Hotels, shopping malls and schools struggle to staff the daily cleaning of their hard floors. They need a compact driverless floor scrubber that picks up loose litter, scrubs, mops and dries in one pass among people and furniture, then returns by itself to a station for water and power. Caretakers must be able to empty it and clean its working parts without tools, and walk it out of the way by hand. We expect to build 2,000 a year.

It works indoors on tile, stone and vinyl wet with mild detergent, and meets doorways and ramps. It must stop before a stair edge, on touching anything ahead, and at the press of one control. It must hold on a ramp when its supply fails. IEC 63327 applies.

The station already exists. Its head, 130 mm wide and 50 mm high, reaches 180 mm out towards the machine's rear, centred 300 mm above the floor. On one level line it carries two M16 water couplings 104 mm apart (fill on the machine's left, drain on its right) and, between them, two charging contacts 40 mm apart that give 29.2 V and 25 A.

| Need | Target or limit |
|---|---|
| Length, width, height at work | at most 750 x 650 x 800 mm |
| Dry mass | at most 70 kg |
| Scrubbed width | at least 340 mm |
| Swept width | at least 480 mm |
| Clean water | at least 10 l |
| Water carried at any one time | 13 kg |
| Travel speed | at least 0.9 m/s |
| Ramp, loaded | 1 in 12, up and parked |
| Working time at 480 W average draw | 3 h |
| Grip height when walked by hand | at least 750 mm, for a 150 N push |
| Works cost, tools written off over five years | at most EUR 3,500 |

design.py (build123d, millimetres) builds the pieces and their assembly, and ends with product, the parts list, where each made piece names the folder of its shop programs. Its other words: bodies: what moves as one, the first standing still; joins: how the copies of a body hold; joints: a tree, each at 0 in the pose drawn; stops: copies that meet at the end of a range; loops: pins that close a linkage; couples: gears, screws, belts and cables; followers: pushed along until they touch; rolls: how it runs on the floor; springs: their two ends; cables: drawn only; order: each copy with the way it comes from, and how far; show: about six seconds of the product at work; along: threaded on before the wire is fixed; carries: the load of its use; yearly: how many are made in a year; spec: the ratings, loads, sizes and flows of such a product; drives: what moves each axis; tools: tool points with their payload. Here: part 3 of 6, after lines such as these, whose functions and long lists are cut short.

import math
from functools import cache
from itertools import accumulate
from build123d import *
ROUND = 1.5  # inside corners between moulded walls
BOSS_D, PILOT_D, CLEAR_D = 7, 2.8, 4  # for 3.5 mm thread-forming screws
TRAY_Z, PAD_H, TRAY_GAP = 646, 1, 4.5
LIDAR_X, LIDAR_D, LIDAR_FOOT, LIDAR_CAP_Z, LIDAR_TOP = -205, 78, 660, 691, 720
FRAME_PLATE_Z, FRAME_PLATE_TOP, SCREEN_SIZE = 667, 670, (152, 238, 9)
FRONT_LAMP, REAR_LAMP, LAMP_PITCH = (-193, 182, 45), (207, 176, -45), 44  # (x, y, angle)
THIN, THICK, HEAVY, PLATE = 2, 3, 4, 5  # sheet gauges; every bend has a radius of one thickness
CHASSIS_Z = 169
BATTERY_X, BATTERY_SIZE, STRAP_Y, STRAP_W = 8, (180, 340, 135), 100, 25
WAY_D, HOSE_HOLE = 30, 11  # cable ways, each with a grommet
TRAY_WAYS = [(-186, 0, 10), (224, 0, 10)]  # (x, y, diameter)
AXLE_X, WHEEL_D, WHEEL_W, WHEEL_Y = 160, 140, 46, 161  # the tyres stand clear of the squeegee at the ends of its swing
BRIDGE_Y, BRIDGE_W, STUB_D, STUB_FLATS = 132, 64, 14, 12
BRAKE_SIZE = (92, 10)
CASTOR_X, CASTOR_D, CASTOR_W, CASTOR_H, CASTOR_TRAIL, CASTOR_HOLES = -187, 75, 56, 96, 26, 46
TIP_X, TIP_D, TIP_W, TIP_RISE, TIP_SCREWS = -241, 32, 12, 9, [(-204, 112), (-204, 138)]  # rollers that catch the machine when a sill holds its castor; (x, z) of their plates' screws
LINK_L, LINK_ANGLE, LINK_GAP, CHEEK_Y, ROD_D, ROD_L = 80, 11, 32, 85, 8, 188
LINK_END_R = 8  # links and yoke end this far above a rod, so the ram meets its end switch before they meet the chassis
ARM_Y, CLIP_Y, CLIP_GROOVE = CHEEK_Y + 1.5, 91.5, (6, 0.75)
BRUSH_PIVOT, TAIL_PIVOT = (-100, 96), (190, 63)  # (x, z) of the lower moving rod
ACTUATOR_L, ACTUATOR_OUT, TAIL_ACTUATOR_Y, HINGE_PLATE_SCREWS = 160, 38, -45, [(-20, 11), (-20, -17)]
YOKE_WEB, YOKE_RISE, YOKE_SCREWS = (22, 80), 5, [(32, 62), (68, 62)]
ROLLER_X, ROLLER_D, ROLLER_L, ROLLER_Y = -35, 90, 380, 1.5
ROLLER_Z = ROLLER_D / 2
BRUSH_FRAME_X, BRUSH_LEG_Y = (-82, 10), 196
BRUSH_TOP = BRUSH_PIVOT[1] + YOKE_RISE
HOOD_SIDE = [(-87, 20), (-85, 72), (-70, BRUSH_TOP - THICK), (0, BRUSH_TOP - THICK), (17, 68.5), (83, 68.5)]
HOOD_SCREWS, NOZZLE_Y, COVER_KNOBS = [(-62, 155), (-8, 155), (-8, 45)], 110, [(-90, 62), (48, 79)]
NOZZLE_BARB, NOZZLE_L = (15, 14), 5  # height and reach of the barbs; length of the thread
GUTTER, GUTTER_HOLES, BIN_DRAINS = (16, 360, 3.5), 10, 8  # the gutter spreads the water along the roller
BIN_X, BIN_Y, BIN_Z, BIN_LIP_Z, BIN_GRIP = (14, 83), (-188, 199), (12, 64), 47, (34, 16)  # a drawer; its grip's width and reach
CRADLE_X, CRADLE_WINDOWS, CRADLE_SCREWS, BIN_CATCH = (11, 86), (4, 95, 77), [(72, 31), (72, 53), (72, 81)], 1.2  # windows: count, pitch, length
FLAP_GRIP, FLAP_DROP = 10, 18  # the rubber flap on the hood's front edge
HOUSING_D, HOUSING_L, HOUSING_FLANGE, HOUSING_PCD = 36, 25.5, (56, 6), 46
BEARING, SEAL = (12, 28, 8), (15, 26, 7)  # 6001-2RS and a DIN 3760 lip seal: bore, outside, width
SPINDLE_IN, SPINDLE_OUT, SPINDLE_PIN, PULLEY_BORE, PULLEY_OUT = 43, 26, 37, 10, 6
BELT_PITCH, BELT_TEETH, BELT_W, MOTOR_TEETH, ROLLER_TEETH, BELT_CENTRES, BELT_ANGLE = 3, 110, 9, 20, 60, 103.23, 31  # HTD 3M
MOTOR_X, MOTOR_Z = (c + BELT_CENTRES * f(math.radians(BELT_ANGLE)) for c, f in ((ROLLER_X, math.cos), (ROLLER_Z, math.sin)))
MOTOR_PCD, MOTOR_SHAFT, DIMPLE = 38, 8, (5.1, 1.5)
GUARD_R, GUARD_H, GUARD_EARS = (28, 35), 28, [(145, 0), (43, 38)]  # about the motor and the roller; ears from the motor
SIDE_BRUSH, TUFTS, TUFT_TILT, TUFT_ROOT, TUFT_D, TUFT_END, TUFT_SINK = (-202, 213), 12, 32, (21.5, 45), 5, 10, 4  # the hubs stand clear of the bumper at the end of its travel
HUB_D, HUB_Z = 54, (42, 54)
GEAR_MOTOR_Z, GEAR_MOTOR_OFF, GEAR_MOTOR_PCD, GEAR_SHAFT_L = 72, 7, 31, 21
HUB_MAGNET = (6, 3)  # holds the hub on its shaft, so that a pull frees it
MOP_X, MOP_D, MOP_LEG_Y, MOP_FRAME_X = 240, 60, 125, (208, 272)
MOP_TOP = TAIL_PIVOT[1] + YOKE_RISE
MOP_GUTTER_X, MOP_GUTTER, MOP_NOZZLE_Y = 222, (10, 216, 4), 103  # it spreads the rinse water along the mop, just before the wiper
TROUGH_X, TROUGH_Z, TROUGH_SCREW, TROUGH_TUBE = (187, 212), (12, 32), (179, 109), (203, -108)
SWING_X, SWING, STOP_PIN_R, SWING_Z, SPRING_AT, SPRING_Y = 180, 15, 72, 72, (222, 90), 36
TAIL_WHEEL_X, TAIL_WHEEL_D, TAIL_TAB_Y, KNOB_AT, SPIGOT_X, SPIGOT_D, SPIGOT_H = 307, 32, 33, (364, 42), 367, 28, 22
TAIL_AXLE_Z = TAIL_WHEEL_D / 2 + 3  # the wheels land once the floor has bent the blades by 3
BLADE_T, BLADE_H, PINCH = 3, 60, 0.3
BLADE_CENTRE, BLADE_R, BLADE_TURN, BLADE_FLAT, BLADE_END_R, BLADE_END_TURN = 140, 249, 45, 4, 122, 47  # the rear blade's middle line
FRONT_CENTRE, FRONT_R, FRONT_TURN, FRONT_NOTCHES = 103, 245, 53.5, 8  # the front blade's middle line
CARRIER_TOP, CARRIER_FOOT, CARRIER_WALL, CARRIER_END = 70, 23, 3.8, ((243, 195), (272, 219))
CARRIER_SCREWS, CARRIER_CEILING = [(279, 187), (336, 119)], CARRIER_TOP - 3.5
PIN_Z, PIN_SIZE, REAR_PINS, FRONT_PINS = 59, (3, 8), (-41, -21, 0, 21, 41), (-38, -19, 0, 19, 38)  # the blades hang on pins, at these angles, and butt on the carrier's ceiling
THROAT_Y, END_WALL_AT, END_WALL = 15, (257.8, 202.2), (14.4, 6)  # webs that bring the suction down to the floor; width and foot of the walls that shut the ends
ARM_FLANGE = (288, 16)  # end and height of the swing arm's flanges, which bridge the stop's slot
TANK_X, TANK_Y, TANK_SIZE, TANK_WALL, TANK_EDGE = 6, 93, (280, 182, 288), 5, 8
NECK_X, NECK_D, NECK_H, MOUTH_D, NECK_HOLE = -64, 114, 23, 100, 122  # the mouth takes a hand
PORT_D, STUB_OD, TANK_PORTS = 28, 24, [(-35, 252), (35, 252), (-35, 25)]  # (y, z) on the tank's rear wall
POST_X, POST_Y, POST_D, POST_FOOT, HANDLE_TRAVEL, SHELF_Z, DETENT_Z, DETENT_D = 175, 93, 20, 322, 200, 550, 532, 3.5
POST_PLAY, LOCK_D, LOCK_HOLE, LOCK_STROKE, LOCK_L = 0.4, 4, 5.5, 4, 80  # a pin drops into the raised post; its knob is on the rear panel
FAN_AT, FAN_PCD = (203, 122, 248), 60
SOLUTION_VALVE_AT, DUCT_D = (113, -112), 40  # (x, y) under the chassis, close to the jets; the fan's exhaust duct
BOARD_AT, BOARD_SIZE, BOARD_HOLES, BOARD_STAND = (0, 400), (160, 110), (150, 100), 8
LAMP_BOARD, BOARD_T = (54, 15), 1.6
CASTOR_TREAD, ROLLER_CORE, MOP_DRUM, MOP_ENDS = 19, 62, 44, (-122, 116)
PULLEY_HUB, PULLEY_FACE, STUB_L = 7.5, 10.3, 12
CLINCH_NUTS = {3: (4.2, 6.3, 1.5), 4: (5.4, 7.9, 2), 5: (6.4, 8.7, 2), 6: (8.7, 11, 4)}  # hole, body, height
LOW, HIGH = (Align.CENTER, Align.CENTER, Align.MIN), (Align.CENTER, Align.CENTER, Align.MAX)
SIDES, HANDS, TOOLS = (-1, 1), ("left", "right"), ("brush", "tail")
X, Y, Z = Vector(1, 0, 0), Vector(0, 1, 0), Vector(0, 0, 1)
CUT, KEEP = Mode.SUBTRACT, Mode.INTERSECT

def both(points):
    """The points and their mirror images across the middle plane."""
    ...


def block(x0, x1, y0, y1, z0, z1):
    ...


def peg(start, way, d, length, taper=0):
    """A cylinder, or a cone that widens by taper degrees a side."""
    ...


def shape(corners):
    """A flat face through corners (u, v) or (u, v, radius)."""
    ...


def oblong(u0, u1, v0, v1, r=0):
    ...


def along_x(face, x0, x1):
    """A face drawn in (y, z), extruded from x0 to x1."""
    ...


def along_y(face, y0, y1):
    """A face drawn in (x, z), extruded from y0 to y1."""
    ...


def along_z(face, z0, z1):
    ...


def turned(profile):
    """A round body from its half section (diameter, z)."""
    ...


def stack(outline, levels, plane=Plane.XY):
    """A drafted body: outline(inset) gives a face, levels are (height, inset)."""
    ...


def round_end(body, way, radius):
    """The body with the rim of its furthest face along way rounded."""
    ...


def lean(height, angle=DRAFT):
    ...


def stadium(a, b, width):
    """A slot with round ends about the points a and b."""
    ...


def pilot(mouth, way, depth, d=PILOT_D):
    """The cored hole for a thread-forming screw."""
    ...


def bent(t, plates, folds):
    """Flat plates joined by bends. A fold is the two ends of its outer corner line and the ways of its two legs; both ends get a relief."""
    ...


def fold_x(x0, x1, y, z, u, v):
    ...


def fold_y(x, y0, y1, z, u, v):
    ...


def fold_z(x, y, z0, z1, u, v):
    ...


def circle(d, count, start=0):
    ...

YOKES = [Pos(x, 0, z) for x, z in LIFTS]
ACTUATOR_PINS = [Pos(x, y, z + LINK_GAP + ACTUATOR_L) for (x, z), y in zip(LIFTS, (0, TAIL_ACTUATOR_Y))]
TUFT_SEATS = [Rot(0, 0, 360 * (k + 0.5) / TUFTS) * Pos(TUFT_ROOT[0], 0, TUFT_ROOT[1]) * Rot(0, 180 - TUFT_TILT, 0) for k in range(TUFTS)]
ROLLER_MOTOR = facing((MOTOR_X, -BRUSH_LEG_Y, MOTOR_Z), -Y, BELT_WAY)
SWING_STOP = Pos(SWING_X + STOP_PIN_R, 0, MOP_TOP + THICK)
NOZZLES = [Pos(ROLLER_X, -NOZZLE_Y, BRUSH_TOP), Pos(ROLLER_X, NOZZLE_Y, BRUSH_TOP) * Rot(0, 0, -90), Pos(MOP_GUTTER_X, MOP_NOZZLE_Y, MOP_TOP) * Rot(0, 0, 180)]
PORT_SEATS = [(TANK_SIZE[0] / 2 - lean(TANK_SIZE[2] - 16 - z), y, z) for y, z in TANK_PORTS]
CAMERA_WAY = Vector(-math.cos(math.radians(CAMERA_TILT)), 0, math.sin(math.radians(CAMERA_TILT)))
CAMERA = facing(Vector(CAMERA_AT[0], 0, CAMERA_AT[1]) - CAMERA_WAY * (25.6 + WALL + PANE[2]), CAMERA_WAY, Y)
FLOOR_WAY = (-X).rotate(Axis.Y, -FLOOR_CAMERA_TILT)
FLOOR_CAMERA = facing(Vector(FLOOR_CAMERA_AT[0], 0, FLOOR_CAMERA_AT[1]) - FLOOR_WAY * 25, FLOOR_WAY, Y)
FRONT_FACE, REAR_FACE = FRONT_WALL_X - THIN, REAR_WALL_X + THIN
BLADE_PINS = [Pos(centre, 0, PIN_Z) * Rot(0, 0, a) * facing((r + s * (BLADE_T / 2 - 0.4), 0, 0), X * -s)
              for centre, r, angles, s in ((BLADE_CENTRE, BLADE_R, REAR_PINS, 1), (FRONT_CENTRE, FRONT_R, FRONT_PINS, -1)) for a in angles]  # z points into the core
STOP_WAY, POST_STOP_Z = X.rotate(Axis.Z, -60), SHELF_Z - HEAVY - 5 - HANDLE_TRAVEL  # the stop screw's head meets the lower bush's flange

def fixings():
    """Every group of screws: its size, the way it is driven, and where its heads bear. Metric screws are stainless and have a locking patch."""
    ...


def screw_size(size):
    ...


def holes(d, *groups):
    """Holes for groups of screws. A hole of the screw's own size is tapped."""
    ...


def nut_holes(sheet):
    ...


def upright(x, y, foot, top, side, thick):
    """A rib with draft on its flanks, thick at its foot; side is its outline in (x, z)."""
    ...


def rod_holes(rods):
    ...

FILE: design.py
@cache
def make_hinge_plate():
    """The actuator hangs on a shoulder screw at this bracket's origin."""
    x, y, low, high = -ACTUATOR_OUT, -6, -25, 19
    with BuildPart() as plate:
        add(bent(THICK, [block(x, x + THICK, y, -30, low, high), along_y(shape([(x, low), (x + 12, low), (x + 21, -11), (11, -11, 9), (11, high, 16), (x, high)]), y - THICK, y)], [fold_z(x, y, low, high, X, -Y)]))
        add([peg((0, y, 0), -Y, 6.2, THICK), *[ACTUATOR_PINS[0].inverse() * hole for hole in holes(4.5, "brush hinge plate")]], mode=CUT)
    return plate.part


def make_fan_bracket():
    x, y, z = FAN_AT
    shelf = shape([(REAR_FACE, y - 33), (x + 38, y - 33, 25), (x + 38, y + 33, 25), (REAR_FACE, y + 33)])
    with BuildPart() as bracket:
        add(bent(THICK, [along_z(shelf, z - THICK, z), block(REAR_FACE, REAR_FACE + THICK, y - 33, y + 33, z - 32, z)], [fold_y(REAR_FACE, y - 33, y + 33, z, X, -Z)]))
        add([peg((x, y, z), -Z, DUCT_D + 0.3, THICK), *holes(4.5, "fan", "fan bracket")], mode=CUT)
    return bracket.part


def make_exhaust_duct():
    """Leads the fan's air out under the chassis. It stands on the wheel bridge's edge, and the fan keeps it down."""
    with BuildPart() as duct:
        with BuildSketch():
            Circle(DUCT_D / 2)
            Circle(DUCT_D / 2 - THIN, mode=CUT)
        extrude(amount=FAN_AT[2] - CHASSIS_Z - 0.3)
    return duct.part


def make_guide_shelf():
    half, lip = POST_Y + 26, POST_X + 23
    with BuildPart() as shelf:
        add(bent(HEAVY, [block(REAR_FACE, lip, -half, half, SHELF_Z - HEAVY, SHELF_Z), block(REAR_FACE, REAR_FACE + HEAVY, -half, half, SHELF_Z - 55, SHELF_Z), block(lip - HEAVY, lip, -half, half, SHELF_Z - 38, SHELF_Z)],
                 [fold_y(REAR_FACE, -half, half, SHELF_Z, X, -Z), fold_y(lip, -half, half, SHELF_Z, -X, -Z)]))
        for s in SIDES:
            add([peg((POST_X, s * POST_Y, SHELF_Z), -Z, POST_D + 3, HEAVY), peg((lip, s * POST_Y, DETENT_Z), -X, 8, HEAVY)], mode=CUT)
        add(holes(4.5, "shelf"), mode=CUT)
    return shelf.part


def make_camera_bracket():
    back, half, z = CAMERA.position, 34, 478
    down = Vector(CAMERA_WAY.X, 0, -CAMERA_WAY.Z)
    knee = back - down * ((z - back.Z) / -down.Z)
    plates = [block(FRONT_FACE, FRONT_FACE - THIN, -half, half, z - THIN, z + 28), block(FRONT_FACE, knee.X, -half, half, z - THIN, z), Plane(knee, x_dir=down, z_dir=CAMERA_WAY) * block(0, (back - knee).length + 10, -half, half, -THIN, 0)]
    with BuildPart() as bracket:
        add(bent(THIN, plates, [fold_y(FRONT_FACE, -half, half, z - THIN, -X, Z), fold_y(knee.X, -half, half, z, X, down)]))
        add(holes(4.5, "camera bracket") + holes(3.4, "camera"), mode=CUT)
    return bracket.part


def make_floor_camera_bracket():
    back, half, z, face = FLOOR_CAMERA.position, 34, 508, FRONT_FACE - THIN
    up = Y.cross(FLOOR_WAY)
    knee = back - up * ((back.Z - z) / up.Z)
    plates = [block(face, face - THIN, -half, half, z - 22, z + THIN), block(face, knee.X, -half, half, z, z + THIN), Plane(knee, x_dir=up, z_dir=FLOOR_WAY) * block(0, (back - knee).length + 10, -half, half, -THIN, 0)]
    with BuildPart() as bracket:
        add(bent(THIN, plates, [fold_y(face, -half, half, z + THIN, -X, -Z), fold_y(knee.X, -half, half, z, X, up)]))
        add(holes(4.5, "camera bracket") + holes(3.4, "floor camera"), mode=CUT)
    return bracket.part


def make_lidar_bracket():
    riser, half = FRONT_FACE - 24, 46
    platform = shape([(riser, -half), (riser, half), (LIDAR_X - 8, half), (LIDAR_X - 36, 24, 12), (LIDAR_X - 36, -24, 12), (LIDAR_X - 8, -half)])
    with BuildPart() as bracket:
        add(bent(THIN, [along_z(platform, LIDAR_FOOT - THIN, LIDAR_FOOT), block(riser - THIN, riser, -half, half, TRAY_Z, LIDAR_FOOT), block(riser - THIN, FRONT_FACE - 5, -half, half, TRAY_Z, TRAY_Z + THIN)],
                 [fold_y(riser, -half, half, LIDAR_FOOT, -X, -Z), fold_y(riser - THIN, -half, half, TRAY_Z, X, Z)]))
        add([peg((TRAY_WAYS[0][0], 0, LIDAR_FOOT), -Z, 12, THIN), *holes(4.5, "lidar bracket"), *holes(3.4, "lidar"), *holes(CLEAR_D + 0.2, "collar")], mode=CUT)
    return bracket.part


def make_handle_plate():
    with BuildPart() as plate:
        with BuildSketch(Plane.XY.offset(FRAME_PLATE_Z)):
            add(shape([(19, -140, 8), (208, -140, 8), (222, 0, 200), (208, 140, 8), (19, 140, 8)]))
            add([oblong(40, 150, s * 12, s * 108, 12) for s in SIDES] + [oblong(166, 192, -60, 60, 8)], mode=CUT)
            with Locations(*both([(POST_X, POST_Y)])):
                Circle(POST_D / 2 + 0.1, mode=CUT)
        extrude(amount=FRAME_PLATE_TOP - FRAME_PLATE_Z)
        add(holes(CLEAR_D + 0.2, "frame"), mode=CUT)
    return plate.part


def post_holes():
    """Heights on the post of its holes for the detent and the lock, and of its stop screw."""
    return DETENT_Z - POST_FOOT, DETENT_Z - HANDLE_TRAVEL - POST_FOOT, POST_STOP_Z - POST_FOOT


@cache
def make_handle_post():
    down, up, stop = post_holes()
    with BuildPart() as post:
        with BuildSketch():
            Circle(POST_D / 2)
            Circle(POST_D / 2 - THIN, mode=CUT)
        extrude(amount=FRAME_PLATE_TOP - 0.5 - POST_FOOT)
        add([peg((0, 0, down), X, DETENT_D, POST_D), peg((0, 0, up), X, LOCK_HOLE, POST_D), peg((0, 0, stop), STOP_WAY, 4, POST_D)], mode=CUT)
    return post.part


def tank_body(by):
    length, width, height = TANK_SIZE
    outline = lambda more: oblong(more - length / 2, length / 2 - more, more - width / 2, width / 2 - more, 28 - more)
    body = stack(outline, [(by, lean(height - 16 - by) + by), (height - 16, by), (height - by, lean(16 - by) + by)])
    ends = body.edges().group_by(Axis.Z)
    body = body.fillet(TANK_EDGE - by, ends[0] + ends[-1])
    neck = peg((NECK_X - TANK_X, 0, height + NECK_H - by), -Z, NECK_D - 2 * by + 2 * lean(by, 2), NECK_H + 4, 2)
    body = body.fuse(neck.fillet(6.5 - by, neck.edges().group_by(Axis.Z)[-1])).solid()
    return body.fillet(3 + by, [e for e in body.edges().filter_by(GeomType.CIRCLE) if abs(e.center().Z - height + by) < 0.01 and e.radius > MOUTH_D / 2])


@cache
def tank_shell():
    return tank_body(0).cut(tank_body(TANK_WALL))


@cache
def make_tank():
    with BuildPart() as tank:
        add(tank_shell())
        add(peg((NECK_X - TANK_X, 0, TANK_SIZE[2] + NECK_H), -Z, MOUTH_D, 8), mode=CUT)
        add([peg((x + 2, y, z), -X, PORT_D, TANK_WALL + 5) for x, y, z in PORT_SEATS], mode=CUT)
    return tank.part


# ---------------------------------------------------------------- lifts
@cache
def make_link():
    x0, x1, floor, y = 34, 52, -16, ARM_Y + THICK
    arm = stadium((0, 0), (LINK_L, 0), 2 * LINK_END_R).fuse(oblong(x0, x1, floor, 0)).clean().faces()[0]
    with BuildPart() as link:
        add(bent(THICK, [block(x0, x1, -y, y, floor, floor + THICK), *[along_y(arm, s * ARM_Y, s * y) for s in SIDES]], [fold_x(x0, x1, s * y, floor, Y * -s, Z) for s in SIDES]))
        add([peg((x, -100, 0), Y, ROD_D + 2, 200) for x in (0, LINK_L)], mode=CUT)
    return link.part


@cache
def make_link_rod():
    groove_d, groove_w = CLIP_GROOVE
    with BuildPart() as rod:
        Cylinder(ROD_D / 2, ROD_L)
        chamfer(rod.edges().filter_by(GeomType.CIRCLE), 0.5)
        for s in SIDES:
            add(peg((0, 0, s * CLIP_Y), Z * s, ROD_D + 1, groove_w) - peg((0, 0, s * CLIP_Y), Z * s, groove_d, groove_w), mode=CUT)
    return rod.part


@cache
def make_yoke():
    """Carries a tool on the links' two moving rods; the lower rod is its origin."""
    x0, x1 = YOKE_WEB
    cheek = shape([(x0, YOKE_RISE), (x1, YOKE_RISE), (x1, LINK_GAP + 6, 6), (-11, LINK_GAP + LINK_END_R, LINK_END_R), (-11, -11, 10), (11, -11, 8), (15, YOKE_RISE + 7.5), (x0, YOKE_RISE + 7.5)])
    tongue = shape([(x0, -26), (x0, 26), (SWING_X - TAIL_PIVOT[0] - 10, 11, 10), (SWING_X - TAIL_PIVOT[0] - 10, -11, 10)])  # for the squeegee's pivot
    with BuildPart() as yoke:
        add(bent(THICK, [block(x0, x1, -CHEEK_Y, CHEEK_Y, YOKE_RISE, YOKE_RISE + THICK), along_z(tongue, YOKE_RISE, YOKE_RISE + THICK), *[along_y(cheek, s * CHEEK_Y, s * (CHEEK_Y - THICK)) for s in SIDES]],
                 [fold_x(x0, x1, s * CHEEK_Y, YOKE_RISE, Y * -s, Z) for s in SIDES]))
        add(rod_holes([(0, 0), (0, LINK_GAP)]), mode=CUT)
        add(YOKES[0].inverse() * peg((ROLLER_X, -100, BRUSH_TOP + NOZZLE_BARB[0]), Y, HOSE_HOLE, 200), mode=CUT)  # the hose between the nozzles
        in_tail = holes(5.5, "tail yoke") + nut_holes("Yoke-2") + [peg((SWING_X, 0, MOP_TOP), Z, 6.2, THICK), peg(SWING_STOP.position, -Z, 5.1, THICK)]
        add([YOKES[1].inverse() * hole for hole in in_tail], mode=CUT)
    return yoke.part


# ---------------------------------------------------------------- brush deck
def make_brush_frame():
    x0, x1 = BRUSH_FRAME_X
    y, neck = BRUSH_LEG_Y + THICK, BRUSH_TOP - 8
    head = [(x1, neck), (x1, BRUSH_TOP), (x0, BRUSH_TOP), (x0, neck)]
    drive_leg = shape([*head, (-88, neck), (-88, 14, 8), (88, 14, 8), (88, MOTOR_Z + 30, 24), (x1 + 10, MOTOR_Z + 30, 24), (x1 + 10, neck)])
    idle_leg = shape([*head, (-98, neck, 8), (-98, 48, 6), (-60, 48), (-60, BIN_Z[1] + 4), (84, BIN_Z[1] + 4, 6), (84, neck, 8)])
    with BuildPart() as frame:
        add(bent(THICK, [block(x0, x1, -y, y, BRUSH_TOP - THICK, BRUSH_TOP), along_y(drive_leg, -y, -BRUSH_LEG_Y), along_y(idle_leg, BRUSH_LEG_Y, y)], [fold_x(x0, x1, s * y, BRUSH_TOP, Y * -s, -Z) for s in SIDES]))
        add(peg((ROLLER_X, y, ROLLER_Z), -Y, ROLLER_D + 2, THICK), mode=CUT)  # the roller leaves to the right, through the hatch
        add(peg((ROLLER_X, -y, ROLLER_Z), Y, 24, THICK), mode=CUT)
        for x, v, d in [(0, 0, 25.4), *[(x, v, 4.5) for x, v in circle(MOTOR_PCD, 4, 45)]]:  # slots that tension the belt
            add(ROLLER_MOTOR * along_z(stadium((x - 1, v), (x + 1.5, v), d), 0, THICK), mode=CUT)
        add(nut_holes("Brush frame-1") + [peg(at.position, -Z, 6, THICK) for at in NOZZLES[:2]], mode=CUT)
        add(holes(CLEAR_D + 0.2, "hood") + holes(4.5, "drive housing", "cradle left", "cradle right") + holes(3, "belt guard"), mode=CUT)
    return frame.part


def make_roller_cover():
    y = BRUSH_LEG_Y + THICK
    with BuildPart() as cover:
        add(along_y(shape([(-99, 14, 8), (BIN_X[0] - 4, 14, 8), (BIN_X[0] - 4, BIN_Z[1] + 4, 4), (62, BIN_Z[1] + 4, 8), (62, 90, 8), (-99, 90, 20)]), y, y + THICK))  # the bin passes beside it
        add([peg((ROLLER_X, y, ROLLER_Z), Y, 24, THICK), *[peg((x, y, z), Y, 5.5, THICK) for x, z in COVER_KNOBS], *holes(4.5, "idle housing")], mode=CUT)
    return cover.part


def guard_body(by):
    """All that lies within the belt's guard, from the motor's face."""
    def outline(more):
        small, large = (r - more for r in GUARD_R)
        a = math.acos((small - large) / BELT_CENTRES)
        ends = [[Vector(x + r * math.cos(t), r * math.sin(t)) for t in (a, middle, -a)] for x, r, middle in ((0, small, math.pi), (BELT_CENTRES, large, 0))]
        return Face(Wire([*[Edge.make_three_point_arc(*end) for end in ends], *[Edge.make_line(ends[0][k], ends[1][k]) for k in (0, 2)]]))
    return stack(outline, [(THICK - by, by), (THICK + GUARD_H - 2 - by, by + 0.6), (THICK + GUARD_H - by, by + 2)])


def make_belt_guard():
    with BuildPart() as guard:
        add(guard_body(0))
        add([along_z(stadium(ear, Vector(ear) + way * 10, 12), THICK, 2 * THICK) for ear, way in zip(GUARD_EARS, (-X, -Y))])
        add([guard_body(2), *[peg((x, y, THICK), Z, 3.4, THICK) for x, y in GUARD_EARS]], mode=CUT)
    return guard.part


def hood_room(by):
    """All that lies under the hood's outer face, by inside it."""
    wire = shape([(HOOD_SIDE[0][0] - 0.8, 0), *[(x, z, 6 + 6 * (k < 3)) for k, (x, z) in enumerate(HOOD_SIDE[1:-1])], (120, HOOD_SIDE[-1][1]), (120, 0)]).outer_wire()
    return along_y(Face(wire.offset_2d(-by) if by else wire), -BRUSH_LEG_Y - by, BRUSH_LEG_Y + by)


def gutter(by):
    """The gutter in the hood's roof, grown by a wall's thickness. The frame covers it."""
    (width, length, depth), top, x = GUTTER, BRUSH_TOP - THICK, ROLLER_X + 1
    return stack(lambda more: oblong(x - width / 2 - more, x + width / 2 + more, -length / 2 - more, length / 2 + more, 3 + more), [(top - depth - by, by), (top + 0.5 - by / 2, by + 0.3)])


def make_hood():
    with BuildPart() as hood:
        add(hood_room(0).cut(hood_room(2.5)) & block(-100, HOOD_SIDE[-1][0], THICK - BRUSH_LEG_Y, BRUSH_LEG_Y - THICK, HOOD_SIDE[0][1], 120))
        for x, y in both(HOOD_SCREWS):
            add(peg((x, y, BRUSH_TOP - THICK - 1), -Z, BOSS_D + 0.2, 11, -0.5))
            add(pilot((x, y, BRUSH_TOP - THICK), -Z, 12, 3), mode=CUT)
        add(gutter(2))
        add(gutter(0), mode=CUT)
        with Locations((ROLLER_X, 0, BRUSH_TOP - THICK)), GridLocations(0, GUTTER[1] / GUTTER_HOLES, 1, GUTTER_HOLES):
            Hole(1, 8)
        add([peg(p, -Z, 9.4, 22, 0.6) for p in fixings()["brush yoke"][2][:2]], mode=CUT)  # room for the front nuts; the rear ones lie in the gutter
    return hood.part


def hood_flap():
    """Its slot grips the hood's front wall, and its lip keeps what the roller flings forward under the hood."""
    with BuildPart() as flap:
        add(along_y(shape([(-1.8, FLAP_GRIP), (-1.8, -2), (0.25, -4), (0.25, -FLAP_DROP), (2.25, -FLAP_DROP), (2.25, -4), (4.3, -2), (4.3, FLAP_GRIP), (2.4, FLAP_GRIP), (2.5, 0), (0, 0), (0.1, FLAP_GRIP)]), -ROLLER_L / 2, ROLLER_L / 2))
    return flap.part


def make_bin_cradle():
    """The channel in which the bin slides out to the right."""
    (x0, x1), floor, y, end, top = CRADLE_X, BIN_Z[0] - THIN, BRUSH_LEG_Y, BRUSH_LEG_Y - 7, BIN_Z[1] + 4
    (count, pitch, length), (low, high), (ear_foot, ear_top) = CRADLE_WINDOWS, (22, 62), (72, 90)
    wall = shape([(-end, floor), (end, floor), (end, ear_foot), (y, ear_foot), (y, ear_top), (y - 30, ear_top, 6), (y - 48, top, 6), (-end, top), (-end, high), (-y, high), (-y, low), (-end, low)])
    tab = lambda z0, z1: shape([(x1, z0), (x1, z1), (x1 - 23, z1, 4), (x1 - 23, z0, 4)])
    plates = [block(x0, x1, -end, end, floor, BIN_Z[0]), block(x0, x0 + THIN, -end, end, floor, floor + 14), along_x(wall, x1 - THIN, x1), along_y(tab(low, high), -y, THIN - y), along_y(tab(ear_foot, ear_top), y - THIN, y)]
    with BuildPart() as cradle:
        add(bent(THIN, plates, [fold_y(x0, -end, end, floor, X, Z), fold_y(x1, -end, end, floor, -X, Z), fold_z(x1, -y, low, high, -X, Y), fold_z(x1, y, ear_foot, ear_top, -X, -Y)]))
        with BuildSketch(Plane.XY.offset(floor)):
            with Locations(((x0 + x1) / 2, 0)), GridLocations(0, pitch, 1, count):
                RectangleRounded(40, length, 5)  # the bin drains through them, and its catch drops into the last
        extrude(amount=THIN, mode=CUT)
        add(nut_holes("Bin cradle-1"), mode=CUT)
    return cradle.part


def bin_body(by):
    (x0, x1), (y0, y1), (z0, z1) = BIN_X, BIN_Y, BIN_Z
    outline = lambda more: oblong(x0 + more, x1 - more, y0 + more, y1 - more, 7 - more)
    return stack(outline, [(z0 + by, 1.2 + by), (z1 + by, by)])


def bin_mouth(by=0):
    half = ROLLER_L / 2 - 13 + by
    return along_x(shape([(ROLLER_Y - half, BIN_LIP_Z - by, 5), (ROLLER_Y + half, BIN_LIP_Z - by, 5), (ROLLER_Y + half + 4, 70), (ROLLER_Y - half - 4, 70)]), -20, BIN_X[0] + 8)


def make_debris_bin():
    x, (wide, reach), (count, pitch, length), (floor, top) = sum(BIN_X) / 2, BIN_GRIP, CRADLE_WINDOWS, BIN_Z
    grip = lambda by: oblong(x - wide / 2 + by, x + wide / 2 - by, BIN_Y[1] - 2, BIN_Y[1] + reach - by)
    finger = lambda by: oblong(x - wide, x + wide, BIN_Y[1] - 4, BIN_Y[1] + reach - by)
    catch_end = ((count - 1) * pitch + length) / 2 - 0.5
    with BuildPart() as tray:
        add(bin_body(0))
        add(stack(grip, [(top - 12, 0.2), (top, 0)]) - stack(finger, [(top - 13, 2.1), (top - 2.2, 2.3)]))
        add(stack(lambda by: oblong(x - 10 + by, x + 10 - by, catch_end - 7 + by, catch_end - by), [(floor - BIN_CATCH, BIN_CATCH), (floor, 0)]))  # a pull lifts it over the window's edge
        add([bin_body(2.2), bin_mouth()], mode=CUT)
        with Locations((x, ROLLER_Y, floor + 3)), GridLocations(0, ROLLER_L / BIN_DRAINS, 1, BIN_DRAINS):
            Hole(1.5, 3)  # the water runs on to the squeegee
    return tray.part

def housing_profile():
    """The bearing housing's outside and its bore, from the flange's face inward."""
    flange_d, flange_t = HOUSING_FLANGE
    seat, seal = 2 * BEARING[2], 2 * BEARING[2] + SEAL[2] + 0.3
    outside = [(flange_d, 0), (flange_d, -flange_t), (HOUSING_D, -flange_t), (HOUSING_D, 1 - HOUSING_L), (HOUSING_D - 2, -HOUSING_L)]
    bore = [(BEARING[1] + 1, 0), (BEARING[1], -0.5), (BEARING[1], -seat), (SEAL[1], -seat), (SEAL[1], -seal), (SEAL[0] + 3, -seal), (SEAL[0] + 3, -HOUSING_L)]
    return outside, bore


@cache
def make_bearing_housing():
    outside, bore = housing_profile()
    with BuildPart() as housing:
        add(turned(outside + bore[::-1]))
        with PolarLocations(HOUSING_PCD / 2, 3, 90):
            Hole(2)
    return housing.part


def spindle_profile(end):
    """From the outer end inward; z = 0 is the bearings' outer face."""
    stub = [(PULLEY_BORE - 1.02, end), (PULLEY_BORE - 0.02, end - 0.5), (PULLEY_BORE - 0.02, 3)] if end > 3 else []
    return stub + [(BEARING[0] - 1, 3), (BEARING[0], 2.5), (BEARING[0], -2 * BEARING[2]), (SEAL[0] - 1, -2 * BEARING[2]), (SEAL[0], -2 * BEARING[2] - 1), (SEAL[0], 1 - SPINDLE_IN), (SEAL[0] - 2, -SPINDLE_IN)]


def spindle(end):
    with BuildPart() as shaft:
        add(turned([(0, end), *spindle_profile(end), (0, -SPINDLE_IN)]))
        add(peg((0, 0, 0), Z, 13, 1.1) - peg((0, 0, 0), Z, 11.5, 1.1), mode=CUT)  # DIN 471 groove
        add(peg((-10, 0, -SPINDLE_PIN), X, 5, 20), mode=CUT)  # driving pin
        if end > PULLEY_OUT:  # the pulley's set screw stands in a dimple
            add(peg((PULLEY_BORE / 2, 0, PULLEY_OUT + PULLEY_HUB / 2), -X, *DIMPLE), mode=CUT)
    return shaft.part


def make_drive_spindle():
    return spindle(SPINDLE_OUT)


def make_idle_spindle():
    return spindle(3)


# ---------------------------------------------------------------- side brush
@cache
def make_brush_hub(drilled=True):
    low, high = HUB_Z
    seat, slope = GEAR_MOTOR_Z - GEAR_SHAFT_L, math.tan(math.radians(TUFT_TILT))
    cone = lambda r: TUFT_ROOT[1] + (r - TUFT_ROOT[0]) * slope  # the rim's underside is square to the tufts
    wall = TUFT_SINK / math.cos(math.radians(TUFT_TILT))
    rim = [(HUB_D, cone(HUB_D / 2)), (HUB_D - 0.4, high - 1), (HUB_D - 2.4, high), (HUB_D - 5, high), (HUB_D - 5.2, cone(HUB_D / 2 - 2.6) + wall), (31.4, cone(15.7) + wall, 0.6)]
    with BuildPart() as hub:
        add(turned([(0, seat - 2.5), (24, seat - 2.5), (28, low), (2 * TUFT_ROOT[0] + 2 * (low - TUFT_ROOT[1]) / slope, low), *rim, (27.6, seat), (11.6, seat), (11, seat + 10), (0, seat + 10)]))
        add(peg((0, 0, seat), Z, 6.02, 11, 0.6) & along_y(shape([(-4, seat), (2.51, seat), (2.51 + lean(11, 0.6), seat + 11), (-4, seat + 11)]), -4, 4), mode=CUT)  # D bore
        add(peg((0, 0, seat), -Z, HUB_MAGNET[0] + 0.1, 3), mode=CUT)  # the magnet's pocket
        if drilled:
            add([at * peg((0, 0, 1), -Z, TUFT_D, TUFT_SINK + 1.1) for at in TUFT_SEATS], mode=CUT)
    return hub.part


# ---------------------------------------------------------------- mop
def make_mop_frame():
    x0, x1 = MOP_FRAME_X
    y, ear_x, ear_y = MOP_LEG_Y + THICK, TROUGH_SCREW[0] - 8, TROUGH_SCREW[1] - 10
    half = [(x0, ear_y, 3), (ear_x, ear_y, 4), (ear_x, ear_y + 19, 4), (x0, ear_y + 19), (x0, y), (x1, y)]
    leg = shape([(x0, MOP_TOP), (x0, MOP_TOP - 20), (MOP_X - 12, 18, 10), (MOP_X + 12, 18, 10), (x1, MOP_TOP - 20), (x1, MOP_TOP)])
    top = shape(half + [(p[0], -p[1], *p[2:]) for p in half[::-1]])
    with BuildPart() as frame:
        add(bent(THICK, [along_z(top, MOP_TOP - THICK, MOP_TOP), *[along_y(leg, s * MOP_LEG_Y, s * y) for s in SIDES]], [fold_x(x0, x1, s * y, MOP_TOP, Y * -s, -Z) for s in SIDES]))
        add([peg(NOZZLES[2].position, -Z, 6, THICK), peg((*TROUGH_TUBE, MOP_TOP), -Z, HOSE_HOLE, THICK)], mode=CUT)
        add(nut_holes("Mop frame-1") + holes(3, "trough", "mop gutter") + holes(5.5, "mop left", "mop right"), mode=CUT)
    return frame.part


def mop_gutter_body(by):
    """The gutter's hollow, grown by a wall's thickness. The frame covers it."""
    (width, length, depth), top, x = MOP_GUTTER, MOP_TOP - THICK, MOP_GUTTER_X
    return stack(lambda more: oblong(x - width / 2 - more, x + width / 2 + more, -length / 2 - more, length / 2 + more, 3 + more), [(top - depth - by, by), (top, by + 0.2)])


def make_mop_gutter():
    (_, length, depth), top, ears = MOP_GUTTER, MOP_TOP - THICK, [p[:2] for p in fixings()["mop gutter"][2]]
    with BuildPart() as channel:
        add([mop_gutter_body(1.6), along_z(stadium(*ears, 9), top - 2.5, top)])
        add([mop_gutter_body(0), *holes(3.4, "mop gutter")], mode=CUT)
        with Locations((MOP_GUTTER_X, 0, top - depth)), GridLocations(0, length / GUTTER_HOLES, 1, GUTTER_HOLES):
            Hole(0.6, 2)
    return channel.part


def trough_body(by, top):
    (x0, x1), z0, half = TROUGH_X, TROUGH_Z[0], MOP_LEG_Y - 3
    outline = lambda more: oblong(x0 + more, x1 - more, more - half, half - more, 4 - more)
    return stack(outline, [(z0 + by, by + lean(TROUGH_Z[1] - z0 - by)), (top, by + lean(TROUGH_Z[1] - top))])


def make_trough():
    top, (x, y) = MOP_TOP - THICK, TROUGH_SCREW
    with BuildPart() as trough:
        add(trough_body(0, top))
        add([along_z(oblong(x - 7, TROUGH_X[0] + 1, s * (y - 8), s * (y + 8)), top - 2.5, top) for s in SIDES])
        add(trough_body(2.2, top + 1), mode=CUT)
        add(along_y(shape([(TROUGH_X[0] + 5, 70), (TROUGH_X[0] + 17, TROUGH_Z[1]), (230, TROUGH_Z[1]), (230, 70)]), -130, 130), mode=CUT)  # the rear wall is the wiper
        add(along_x(shape([(11 - y, 70), (13 - y, TROUGH_Z[1] + 6, 5), (y - 13, TROUGH_Z[1] + 6, 5), (y - 11, 70)]), 170, 200), mode=CUT)  # room for the links
        add(holes(3.4, "trough"), mode=CUT)
    return trough.part


# ---------------------------------------------------------------- squeegee
def make_swing_arm():
    top, (sx, sz), (kx, ky), (end, high) = SWING_Z + THICK, SPRING_AT, KNOB_AT, ARM_FLANGE
    half = [(SWING_X - 11, 12, 10), (sx - 18, SPRING_Y - 8), (sx - 11, SPRING_Y - 8), (sx - 11, SPRING_Y), (end, SPRING_Y), (end, TAIL_TAB_Y - 8), (TAIL_WHEEL_X - 11, TAIL_TAB_Y - 8), (TAIL_WHEEL_X - 11, TAIL_TAB_Y),
            (TAIL_WHEEL_X + 11, TAIL_TAB_Y), (TAIL_WHEEL_X + 11, TAIL_TAB_Y - 8), (TAIL_WHEEL_X + 16, TAIL_TAB_Y - 8), (TAIL_WHEEL_X + 16, TAIL_TAB_Y + 2), (kx - 16, ky + 12, 10), (kx + 12, ky + 12, 10), (kx + 12, 21, 4), (SPIGOT_X - 22, 21, 14)]
    plates, folds = [along_z(shape(half + [(p[0], -p[1], *p[2:]) for p in half[::-1]]), SWING_Z, top)], []
    for s in SIDES:
        plates += [along_y(shape([(sx - 11, SWING_Z), (end, SWING_Z), (end, SWING_Z + high, 4), (sx + 22, SWING_Z + high, 6), (sx + 10, sz + 10, 6), (sx - 11, sz + 10, 6)]), s * SPRING_Y, s * (SPRING_Y - THICK)),
                   along_y(shape([(TAIL_WHEEL_X - 11, top), (TAIL_WHEEL_X - 11, TAIL_AXLE_Z - 9, 9), (TAIL_WHEEL_X + 11, TAIL_AXLE_Z - 9, 9), (TAIL_WHEEL_X + 11, top)]), s * TAIL_TAB_Y, s * (TAIL_TAB_Y - THICK))]
        folds += [fold_x(sx - 11, end, s * SPRING_Y, SWING_Z, Y * -s, Z), fold_x(TAIL_WHEEL_X - 11, TAIL_WHEEL_X + 11, s * TAIL_TAB_Y, top, Y * -s, -Z)]
    with BuildPart() as arm:
        add(bent(THICK, plates, folds))
        with BuildSketch(Plane((SWING_X, 0, SWING_Z))):
            reach = SWING - math.degrees(0.2 / STOP_PIN_R)
            SlotArc(Edge.make_circle(STOP_PIN_R, start_angle=-reach, end_angle=reach), 6.4)  # runs on the stop's shoulder, between its washer and its spacer
            Circle(ROD_D / 2 + 1)
        extrude(amount=THICK, mode=CUT)
        add([peg((kx, s * ky, top), -Z, 5.5, THICK) for s in SIDES] + [peg((TAIL_WHEEL_X, -40, TAIL_AXLE_Z), Y, 5.2, 80), *nut_holes("Swing arm-1")], mode=CUT)
    return arm.part


def rear_line(out, turn):
    """The edges of the rear blade's middle line moved outward, from its left end to its right; the end arcs run on by turn."""
    polar = lambda c, r, a: c + Vector(r * math.cos(math.radians(a)), r * math.sin(math.radians(a)))
    centre, r, end_r = Vector(BLADE_CENTRE, 0), BLADE_R + out, BLADE_END_R + out
    edges = [Edge.make_three_point_arc(*[polar(centre, r, a) for a in (-BLADE_TURN, 0, BLADE_TURN)])]
    for s in SIDES:
        knee = polar(centre, r, s * BLADE_TURN)
        end_centre = polar(polar(centre, BLADE_R - BLADE_END_R, s * BLADE_TURN), BLADE_FLAT, s * (BLADE_TURN + 90))
        arc = [polar(end_centre, end_r, s * (BLADE_TURN + share * turn)) for share in (0, 0.5, 1)]
        tail = [Edge.make_line(knee, arc[0]), Edge.make_three_point_arc(*arc)]
        edges = tail[::-1] + edges if s < 0 else edges + tail
    return edges


def inside_rear(out):
    edges = rear_line(out, BLADE_END_TURN)
    return Face(Wire([*edges, Edge.make_line(edges[-1] @ 1, edges[0] @ 1)]))


def crescent(rear, front, end, foot, top, draft=0.52):
    """A body between two blade lines that narrows upward; rear and front hold at the height BLADE_H."""
    (xa, ya), (xb, yb) = CARRIER_END
    slim = lambda z: lean(z - BLADE_H, draft)
    field = lambda by: Face(shape([(xa - 40, 0), (xa - (xb - xa), 2 * ya - yb), (3 * xb - 2 * xa, 3 * yb - 2 * ya), (450, 200), (450, -200), (3 * xb - 2 * xa, 2 * ya - 3 * yb), (xa - (xb - xa), yb - 2 * ya)]).outer_wire().offset_2d(-by - 0.01, kind=Kind.INTERSECTION))
    body = stack(inside_rear, [(z, rear - slim(z)) for z in (foot, top)]) & stack(field, [(z, end + 1 + slim(z)) for z in (foot - 1, top + 1)])
    return body.cut(Solid.make_cone(FRONT_R + front + slim(foot - 1), FRONT_R + front + slim(top + 1), top - foot + 2, Plane((FRONT_CENTRE, 0, foot - 1), x_dir=-X, z_dir=Z)))


def carrier_room():
    gap = BLADE_T / 2 - PINCH
    return crescent(gap, -gap, -12, 0, CARRIER_CEILING)


def make_squeegee_carrier():
    outside = BLADE_T / 2 + CARRIER_WALL - PINCH
    with BuildPart() as carrier:
        add(crescent(outside, -outside, -1, CARRIER_FOOT, CARRIER_TOP))
        add([peg((x, y, CARRIER_TOP - 1), Z, 14, SWING_Z - CARRIER_TOP + 1) for x, y in both([KNOB_AT])])
        add([round_end(carrier_room(), Z, ROUND), peg((FRONT_CENTRE, 0, 0), Z, 2 * FRONT_R, BLADE_H - 8)], mode=CUT)  # the front wall is short
        for x, y in both(CARRIER_SCREWS):
            add([peg((x, y, CARRIER_TOP), -Z, 6.2, 2), peg((x, y, CARRIER_TOP), -Z, 3.3, 4)], mode=CUT)
        add([peg((x, y, SWING_Z), -Z, 5.6, 6, -0.6) for x, y in both([KNOB_AT])] + [peg((SPIGOT_X, 0, CARRIER_TOP), -Z, SPIGOT_D + 1.2, 4, -0.6)], mode=CUT)
    return carrier.part


def core_body(by, foot=CARRIER_FOOT):
    gap = BLADE_T / 2 - 0.1 + by
    return crescent(-gap, gap, 2 + by, foot - by, CARRIER_CEILING - by)


def core_room():
    """The suction chamber, parted by the two webs of its throat, with all its corners rounded; its faces are splines."""
    web = oblong(SPIGOT_X - 30, SPIGOT_X + 30, CARRIER_FOOT - 5, CARRIER_CEILING)
    rooms = core_body(2.5).transform_geometry(Matrix()).cut(*[upright(SPIGOT_X, s * THROAT_Y, CARRIER_CEILING, CARRIER_FOOT - 5, web, 2.4) for s in SIDES]).solids()
    return [room.fillet(ROUND, room.edges().filter_by_position(Axis.Z, CARRIER_FOOT, CARRIER_CEILING)) for room in rooms]


def end_wall(side):
    """Hangs from the core's end between the two blades."""
    (x, y), (wide, foot), ((xa, ya), (xb, yb)) = END_WALL_AT, END_WALL, CARRIER_END
    outline = lambda by: oblong(by - wide / 2, wide / 2 - by, by - 1.05, 1.05 - by)
    return Plane((x, side * y, 0), x_dir=(xb - xa, side * (yb - ya), 0), z_dir=Z) * stack(outline, [(foot, 0.2), (CARRIER_FOOT, 0)])


def pin_holes(pins, d):
    return [at * peg((0, 0, -1), Z, d, PIN_SIZE[1] + 1) for at in pins]


def make_squeegee_core(drilled=True):
    with BuildPart() as core:
        add(round_end(core_body(0), Z, 2 * ROUND))
        add(core_room(), mode=CUT)
        add(peg((SPIGOT_X, 0, CARRIER_CEILING - 1), Z, SPIGOT_D + 0.2, SPIGOT_H + 1, -0.5))  # its rim carries the gate, and ends 1 short of the elbow's shoulder
        add(peg((SPIGOT_X, 0, CARRIER_CEILING - 3), Z, SPIGOT_D - 4, SPIGOT_H + 4, -0.5), mode=CUT)
        for x, y in both(CARRIER_SCREWS):
            add(peg((x, y, CARRIER_CEILING - 1), -Z, 6.2, 13.5, -0.5))
            add(pilot((x, y, CARRIER_CEILING), -Z, 12.5, 2.4), mode=CUT)
        for x, y in both([KNOB_AT]):
            add(peg((x, y, CARRIER_CEILING - 1), -Z, 11.6, 11, -0.5))
            add(peg((x, y, CARRIER_CEILING), -Z, 6, 9.5), mode=CUT)  # for a heat-set insert
        add([end_wall(s) for s in SIDES])
        if drilled:
            add(pin_holes(BLADE_PINS, PIN_SIZE[0]), mode=CUT)
    return core.part


def make_rear_blade():
    outer, inner = (rear_line(s * BLADE_T / 2, BLADE_END_TURN) for s in (1, -1))
    with BuildPart() as blade:
        add(along_z(Face(Wire([*outer, *inner, *[Edge.make_line(outer[k] @ 1, inner[k] @ 1) for k in (0, -1)]])), 0, BLADE_H))
        with BuildSketch(Plane((BLADE_CENTRE, 0, 0), x_dir=X.rotate(Axis.Z, -BLADE_TURN), z_dir=-Y.rotate(Axis.Z, -BLADE_TURN))):  # inside the carrier it reaches the ceiling
            add(oblong(BLADE_R - BLADE_T / 2, BLADE_R + BLADE_T / 2, BLADE_H, CARRIER_CEILING))
        revolve(axis=Axis((BLADE_CENTRE, 0, 0), Z), revolution_arc=2 * BLADE_TURN)
        add(pin_holes(BLADE_PINS[:len(REAR_PINS)], PIN_SIZE[0] + 0.2), mode=CUT)
    return blade.part


def notch_angles():
    return [FRONT_TURN * (2 * (k + 0.5) / FRONT_NOTCHES - 1) for k in range(FRONT_NOTCHES)]


def make_front_blade():
    """Its origin is the centre of its arc."""
    with BuildPart() as blade:
        with BuildSketch(Plane.XZ.rotated((0, 0, -FRONT_TURN))):
            add(oblong(FRONT_R - BLADE_T / 2, FRONT_R + BLADE_T / 2, 0, CARRIER_CEILING))
        revolve(revolution_arc=2 * FRONT_TURN)
        add([Rot(0, 0, a) * block(FRONT_R - 5, FRONT_R + 5, -3, 3, 0, 9) for a in notch_angles()], mode=CUT)  # notches let the water in
        add(pin_holes([Pos(-FRONT_CENTRE, 0, 0) * at for at in BLADE_PINS[len(REAR_PINS):]], PIN_SIZE[0] + 0.2), mode=CUT)
    return blade.part


# ---------------------------------------------------------------- circuit boards
def make_cleaning_board():
    with BuildPart() as board:
        with BuildSketch():
            RectangleRounded(*BOARD_SIZE, 3)
            with GridLocations(*BOARD_HOLES, 2, 2):
                Circle(1.6, mode=CUT)
        extrude(amount=BOARD_T)
    return board.part


@cache
def make_lamp_board():
    with BuildPart() as board:
        with BuildSketch():
            RectangleRounded(*LAMP_BOARD, 2)
            with GridLocations(LAMP_PITCH, 0, 2, 1):
                Circle(1.6, mode=CUT)
        extrude(amount=BOARD_T)
    return board.part


# ---------------------------------------------------------------- standard parts
BUTTON_HEADS = {3: (5.7, 1.65, 2), 4: (7.6, 2.2, 2.5), 5: (9.5, 2.75, 3), 6: (10.5, 3.3, 4)}  # ISO 7380: diameter, height, key
PAN_HEADS = {2.9: (5.5, 2.41), 3.5: (6.6, 2.9)}
SHOULDER_SCREWS = {6: (5, 9.5, 2.4, 10, 4.5, 3), 8: (6, 11, 2.6, 13, 5.5, 4)}  # ISO 7379: thread, its length, neck, head, its height, key


def hexagon(across, z0, z1):
    return along_z(shape(circle(across / math.cos(math.radians(30)), 6)), z0, z1)


@cache
def screw(size):
    d, length = screw_size(size)
    with BuildPart() as part:
        if d in PAN_HEADS:
            head, high = PAN_HEADS[d]
            add(turned([(0, -length), (0.2 * d, -length), (d, 0.8 * d - length), (d, 0), (head, 0), (head, 0.55 * high), (0.66 * head, high), (0, high)]))
            add([block(-a, a, -b, b, high - 1.4, high) for a, b in ((1.6, 0.4), (0.4, 1.6))], mode=CUT)
        else:
            head, high, key = (7, 4, 3) if "cap" in size else BUTTON_HEADS[d]
            crown = [(head, 0.9 * high), (0.9 * head, high)] if "cap" in size else [(head, 0.15 * high), (0.9 * head, 0.4 * high), (0.68 * head, 0.78 * high), (0.42 * head, high)]
            add(turned([(0, -length), (0.78 * d, -length), (d, 0.12 * d - length), (d, 0), (head, 0), *crown, (0, high)]))
            add(hexagon(key, 0.4 * high, high), mode=CUT)
    return part.part


@cache
def nut(d, across, high, collar=0):
    with BuildPart() as part:
        add(hexagon(across, 0, high))
        add(turned([(0, 0), (across, 0), (1.16 * across, 0.06 * across), (1.16 * across, high - 0.06 * across), (across, high), (0, high)]), mode=KEEP)
        if collar:
            add(turned([(0, high), (0.94 * across, high), (0.8 * across, high + collar), (0, high + collar)]))
        Hole(d / 2)
    return part.part


@cache
def clinch_nut(d):
    hole, body, high = CLINCH_NUTS[d]
    with BuildPart() as part:
        add(turned([(d, -0.9), (hole, -0.9), (hole, 0), (body, 0), (body, high), (d, high)]))
    return part.part


@cache
def shoulder_screw(d, length):
    thread, below, neck, head, high, key = SHOULDER_SCREWS[d]
    with BuildPart() as part:
        add(turned([(0, -below), (thread - 1, -below), (thread, 0.5 - below), (thread, -neck), (0.77 * thread, -neck), (0.77 * thread, 0), (d, 0), (d, length), (head, length), (head, length + high - 0.5), (head - 1, length + high), (0, length + high)]))
        add(hexagon(key, length + 0.4 * high, length + high), mode=CUT)
    return part.part


@cache
def sleeve(bore, outside, length, align=LOW):
    """A plain ring or pin on z = 0: bearing rings, standoffs, inserts, magnets, dowels, springs."""
    with BuildPart() as part:
        Cylinder(outside / 2, length, align=align)
        if bore:
            Hole(bore / 2)
    return part.part


@cache
def bush(bore, outside, length, flange, thick):
    """The flange stands on z = 0."""
    with BuildPart() as part:
        add(turned([(bore, thick), (flange, thick), (flange, 0), (outside, 0), (outside, thick - length + 0.8), (outside - 0.9, thick - length), (bore, thick - length)]))
    return part.part


@cache
def e_clip():
    with BuildPart() as clip:
        with BuildSketch():
            Circle(6)
            Circle(CLIP_GROOVE[0] / 2, mode=CUT)
            add(shape([(0, -2.6), (2, -2.6), (7, -3.6), (7, 3.6), (2, 2.6), (0, 2.6)]), mode=CUT)
        extrude(amount=0.7)
    return clip.part


@cache
def circlip():
    with BuildPart() as clip:
        with BuildSketch():
            with Locations((0, 0.4)):
                Circle(7.2)
            add(oblong(-5, 5, -8, -4, 1))
            Circle(5.75, mode=CUT)
            add(oblong(-1.65, 1.65, -10, 0), mode=CUT)
        extrude(amount=1)
    return clip.part


@cache
def shaft_seal():
    bore, outside, wide = SEAL
    with BuildPart() as seal:
        add(turned([(bore + 3, 0), (outside, 0), (outside, wide), (outside - 3, wide), (outside - 3, 2), (bore + 4.2, 2), (bore + 5, wide - 0.4), (bore + 3.2, wide - 0.4), (bore, 5), (bore + 2.9, 2)]))
    return seal.part


@cache
def grommet(panel, hole=WAY_D, lip=3):
    with BuildPart() as ring:
        add(turned([(hole - 2 * lip, 2, 0.4), (hole + 2 * lip, 2, 0.8), (hole + 2 * lip, 0), (hole, 0), (hole, -panel), (hole + 2, -panel), (hole - 1, -panel - 2), (hole - 2 * lip, -panel - 2, 0.4)]))
    return ring.part


@cache
def star_knob(stud):
    """DIN 6336, 25 across, with its stud moulded in."""
    with BuildPart() as knob:
        with BuildSketch(Plane.XY.offset(8)) as star:
            Circle(12.5)
            with PolarLocations(14, 7):
                Circle(3.75, mode=CUT)
            fillet(star.vertices(), 1.5)
        extrude(amount=8)
        with Locations((0, 0, -6.5)):
            Sphere(22.5, mode=KEEP)
        add([peg((0, 0, 0), Z, 12, 8), peg((0, 0, 0), -Z, 5, stud)])
    return knob.part


@cache
def plunger_body():
    with BuildPart() as body:
        add(turned([(0, -16), (6.8, -16), (8, -15.4), (8, -0.6), (6.8, 0), (4.45, 0), (4.45, -0.27), (4.6, -0.27), (4.6, -10), (0, -10)]))
        add(block(-5, 5, -0.6, 0.6, -16, -14.5), mode=CUT)
    return body.part


@cache
def plunger_ball():
    with BuildPart() as ball:
        with Locations((0, 0, -1.27)):
            Sphere(2.25)
    return ball.part


def lock_body():
    with BuildPart() as body:
        add([peg((0, 0, 1), Z, 8, 12), hexagon(10, 13, 18), peg((0, 0, 18), Z, 9, 16)])
        add([peg((0, 0, 0), Z, LOCK_D + 0.06, 40), peg((0, 0, 18 - LOCK_STROKE), Z, 6.2, 16)], mode=CUT)  # the spring's chamber
    return body.part


def lock_pin():
    """It rides on the post until the handle is up."""
    with BuildPart() as pin:
        add(turned([(0, 0), (LOCK_D - 0.2, 0), (LOCK_D, 0.1), (LOCK_D, 18), (6, 18), (6, 20), (LOCK_D, 20), (LOCK_D, LOCK_L), (0, LOCK_L)]))
    return pin.part


def lock_knob():
    with BuildPart() as knob:
        add(turned([(LOCK_D, LOCK_L - 10), (10, LOCK_L - 10), (10, LOCK_L - 2), (20, LOCK_L + 2), (20, LOCK_L + 7, 2), (0, LOCK_L + 7), (0, LOCK_L), (LOCK_D, LOCK_L)]))
    return knob.part


@cache
def battery_strap():
    """Round the battery and under the chassis, with its buckle on top."""
    half, high, w = BATTERY_SIZE[0] / 2, BATTERY_SIZE[2], STRAP_W / 2
    inside = shape([(-half, -THICK), (half, -THICK), (half, high - 3), (half - 3, high), (3 - half, high), (-half, high - 3)]).outer_wire()
    with BuildPart() as strap:
        add(along_y(Face(inside.offset_2d(1.2), [inside]), -w, w))
        add(along_z(oblong(-18, 18, -w - 3, w + 3, 3), high, high + 11))
    return strap.part


# ---------------------------------------------------------------- bought wheels and drives
@cache
def hub_stator():
    inner, leg = -WHEEL_W / 2, BRIDGE_Y - WHEEL_Y
    with BuildPart() as stator:
        add(peg((0, leg - 15, 0), Y, STUB_D, 15) & block(-STUB_FLATS / 2, STUB_FLATS / 2, -60, 0, -10, 10))
        add([peg((0, leg, 0), Y, 20, WHEEL_W / 2 - 4 - leg), peg((0, inner + 9, 0), Y, 98, WHEEL_W - 19 - BRAKE_SIZE[1])])
    return stator.part


@cache
def hub_brake():
    """It sits on the shaft beside the windings. Springs press its plate on the rotor's disc while its coil is dead."""
    d, wide = BRAKE_SIZE
    with BuildPart() as brake:
        add(peg((0, WHEEL_W / 2 - 8 - wide, 0), Y, d, wide - 0.3))
        add(peg((0, 0, 0), Y, 20, WHEEL_W), mode=CUT)
    return brake.part


@cache
def hub_rotor():
    half, rim = WHEEL_W / 2, WHEEL_D - 24
    with BuildPart() as hub:
        add(turned([(20.1, -half), (rim, -half), (rim, half), (rim - 8, half), (rim - 16, half - 2), (40, half - 2), (34, half), (0, half), (0, half - 3.8), (20.1, half - 3.8), (20.1, half - 8), (99, half - 8), (99, 8 - half), (20.1, 8 - half)]).rotate(Axis.X, -90))
    return hub.part


@cache
def tyre():
    half = WHEEL_W / 2
    with BuildPart() as tread:
        add(turned([(WHEEL_D - 24, -half), (WHEEL_D, -half, 7), (WHEEL_D, half, 7), (WHEEL_D - 24, half)]).rotate(Axis.X, -90))
    return tread.part


def castor_mount():
    with BuildPart() as mount:
        add(along_z(oblong(-30, 30, -30, 30, 4), -2, 0))
        with GridLocations(CASTOR_HOLES, CASTOR_HOLES, 2, 2):
            Hole(3)
        add([peg((0, 0, 0), -Z, 43, 9), peg((0, 0, 0), -Z, 10, 42)])  # ball race and swivel pin
    return mount.part


def castor_hood():
    axle, gap = Vector(CASTOR_TRAIL, 0, CASTOR_D / 2 - CASTOR_H), CASTOR_W - 2 * CASTOR_TREAD
    with BuildPart() as hood:
        with BuildSketch(Plane.XZ):
            with Locations((axle.X, axle.Z)):
                Circle(CASTOR_D / 2 + 3)
                Rectangle(3 * CASTOR_D, 3 * CASTOR_D, rotation=35, align=(Align.CENTER, Align.MAX), mode=CUT)
        extrude(amount=CASTOR_W / 2 - 0.5, both=True)
        add([peg((0, 0, -9.2), -Z, gap + 3, CASTOR_D / 2), peg(axle - Y * gap / 2, Y, 45, gap)])
        add([peg(axle + Y * s * gap / 2, Y * s, CASTOR_D + 2, CASTOR_TREAD) for s in SIDES], mode=CUT)
        add(peg(axle - Y * (CASTOR_W / 2 - 4), Y, 6, CASTOR_W - 8))
        add(peg((0, 0, 0), -Z, 10.2, 42.2), mode=CUT)
    return hood.part


@cache
def castor_wheel():
    """Its z runs outward from the castor's middle."""
    inner, outer = CASTOR_W / 2 - CASTOR_TREAD + 0.3, CASTOR_W / 2
    with BuildPart() as wheel:
        add(turned([(6.2, inner), (CASTOR_D, inner, 2.5), (CASTOR_D, outer, 2.5), (54, outer), (54, outer - 1.5), (18, outer - 1.5), (18, outer), (0, outer), (0, outer - 3.9), (6.2, outer - 3.9)]))
    return wheel.part


@cache
def tail_wheel():
    with BuildPart() as wheel:
        add(turned([(6.1, 0.2), (TAIL_WHEEL_D, 0.2, 2), (TAIL_WHEEL_D, 9.8, 2), (6.1, 9.8)]))
    return wheel.part


@cache
def tip_roller():
    with BuildPart() as wheel:
        add(turned([(8.1, 0.2), (TIP_D, 0.2, 2), (TIP_D, TIP_W - 0.2, 2), (8.1, TIP_W - 0.2)]))
    return wheel.part
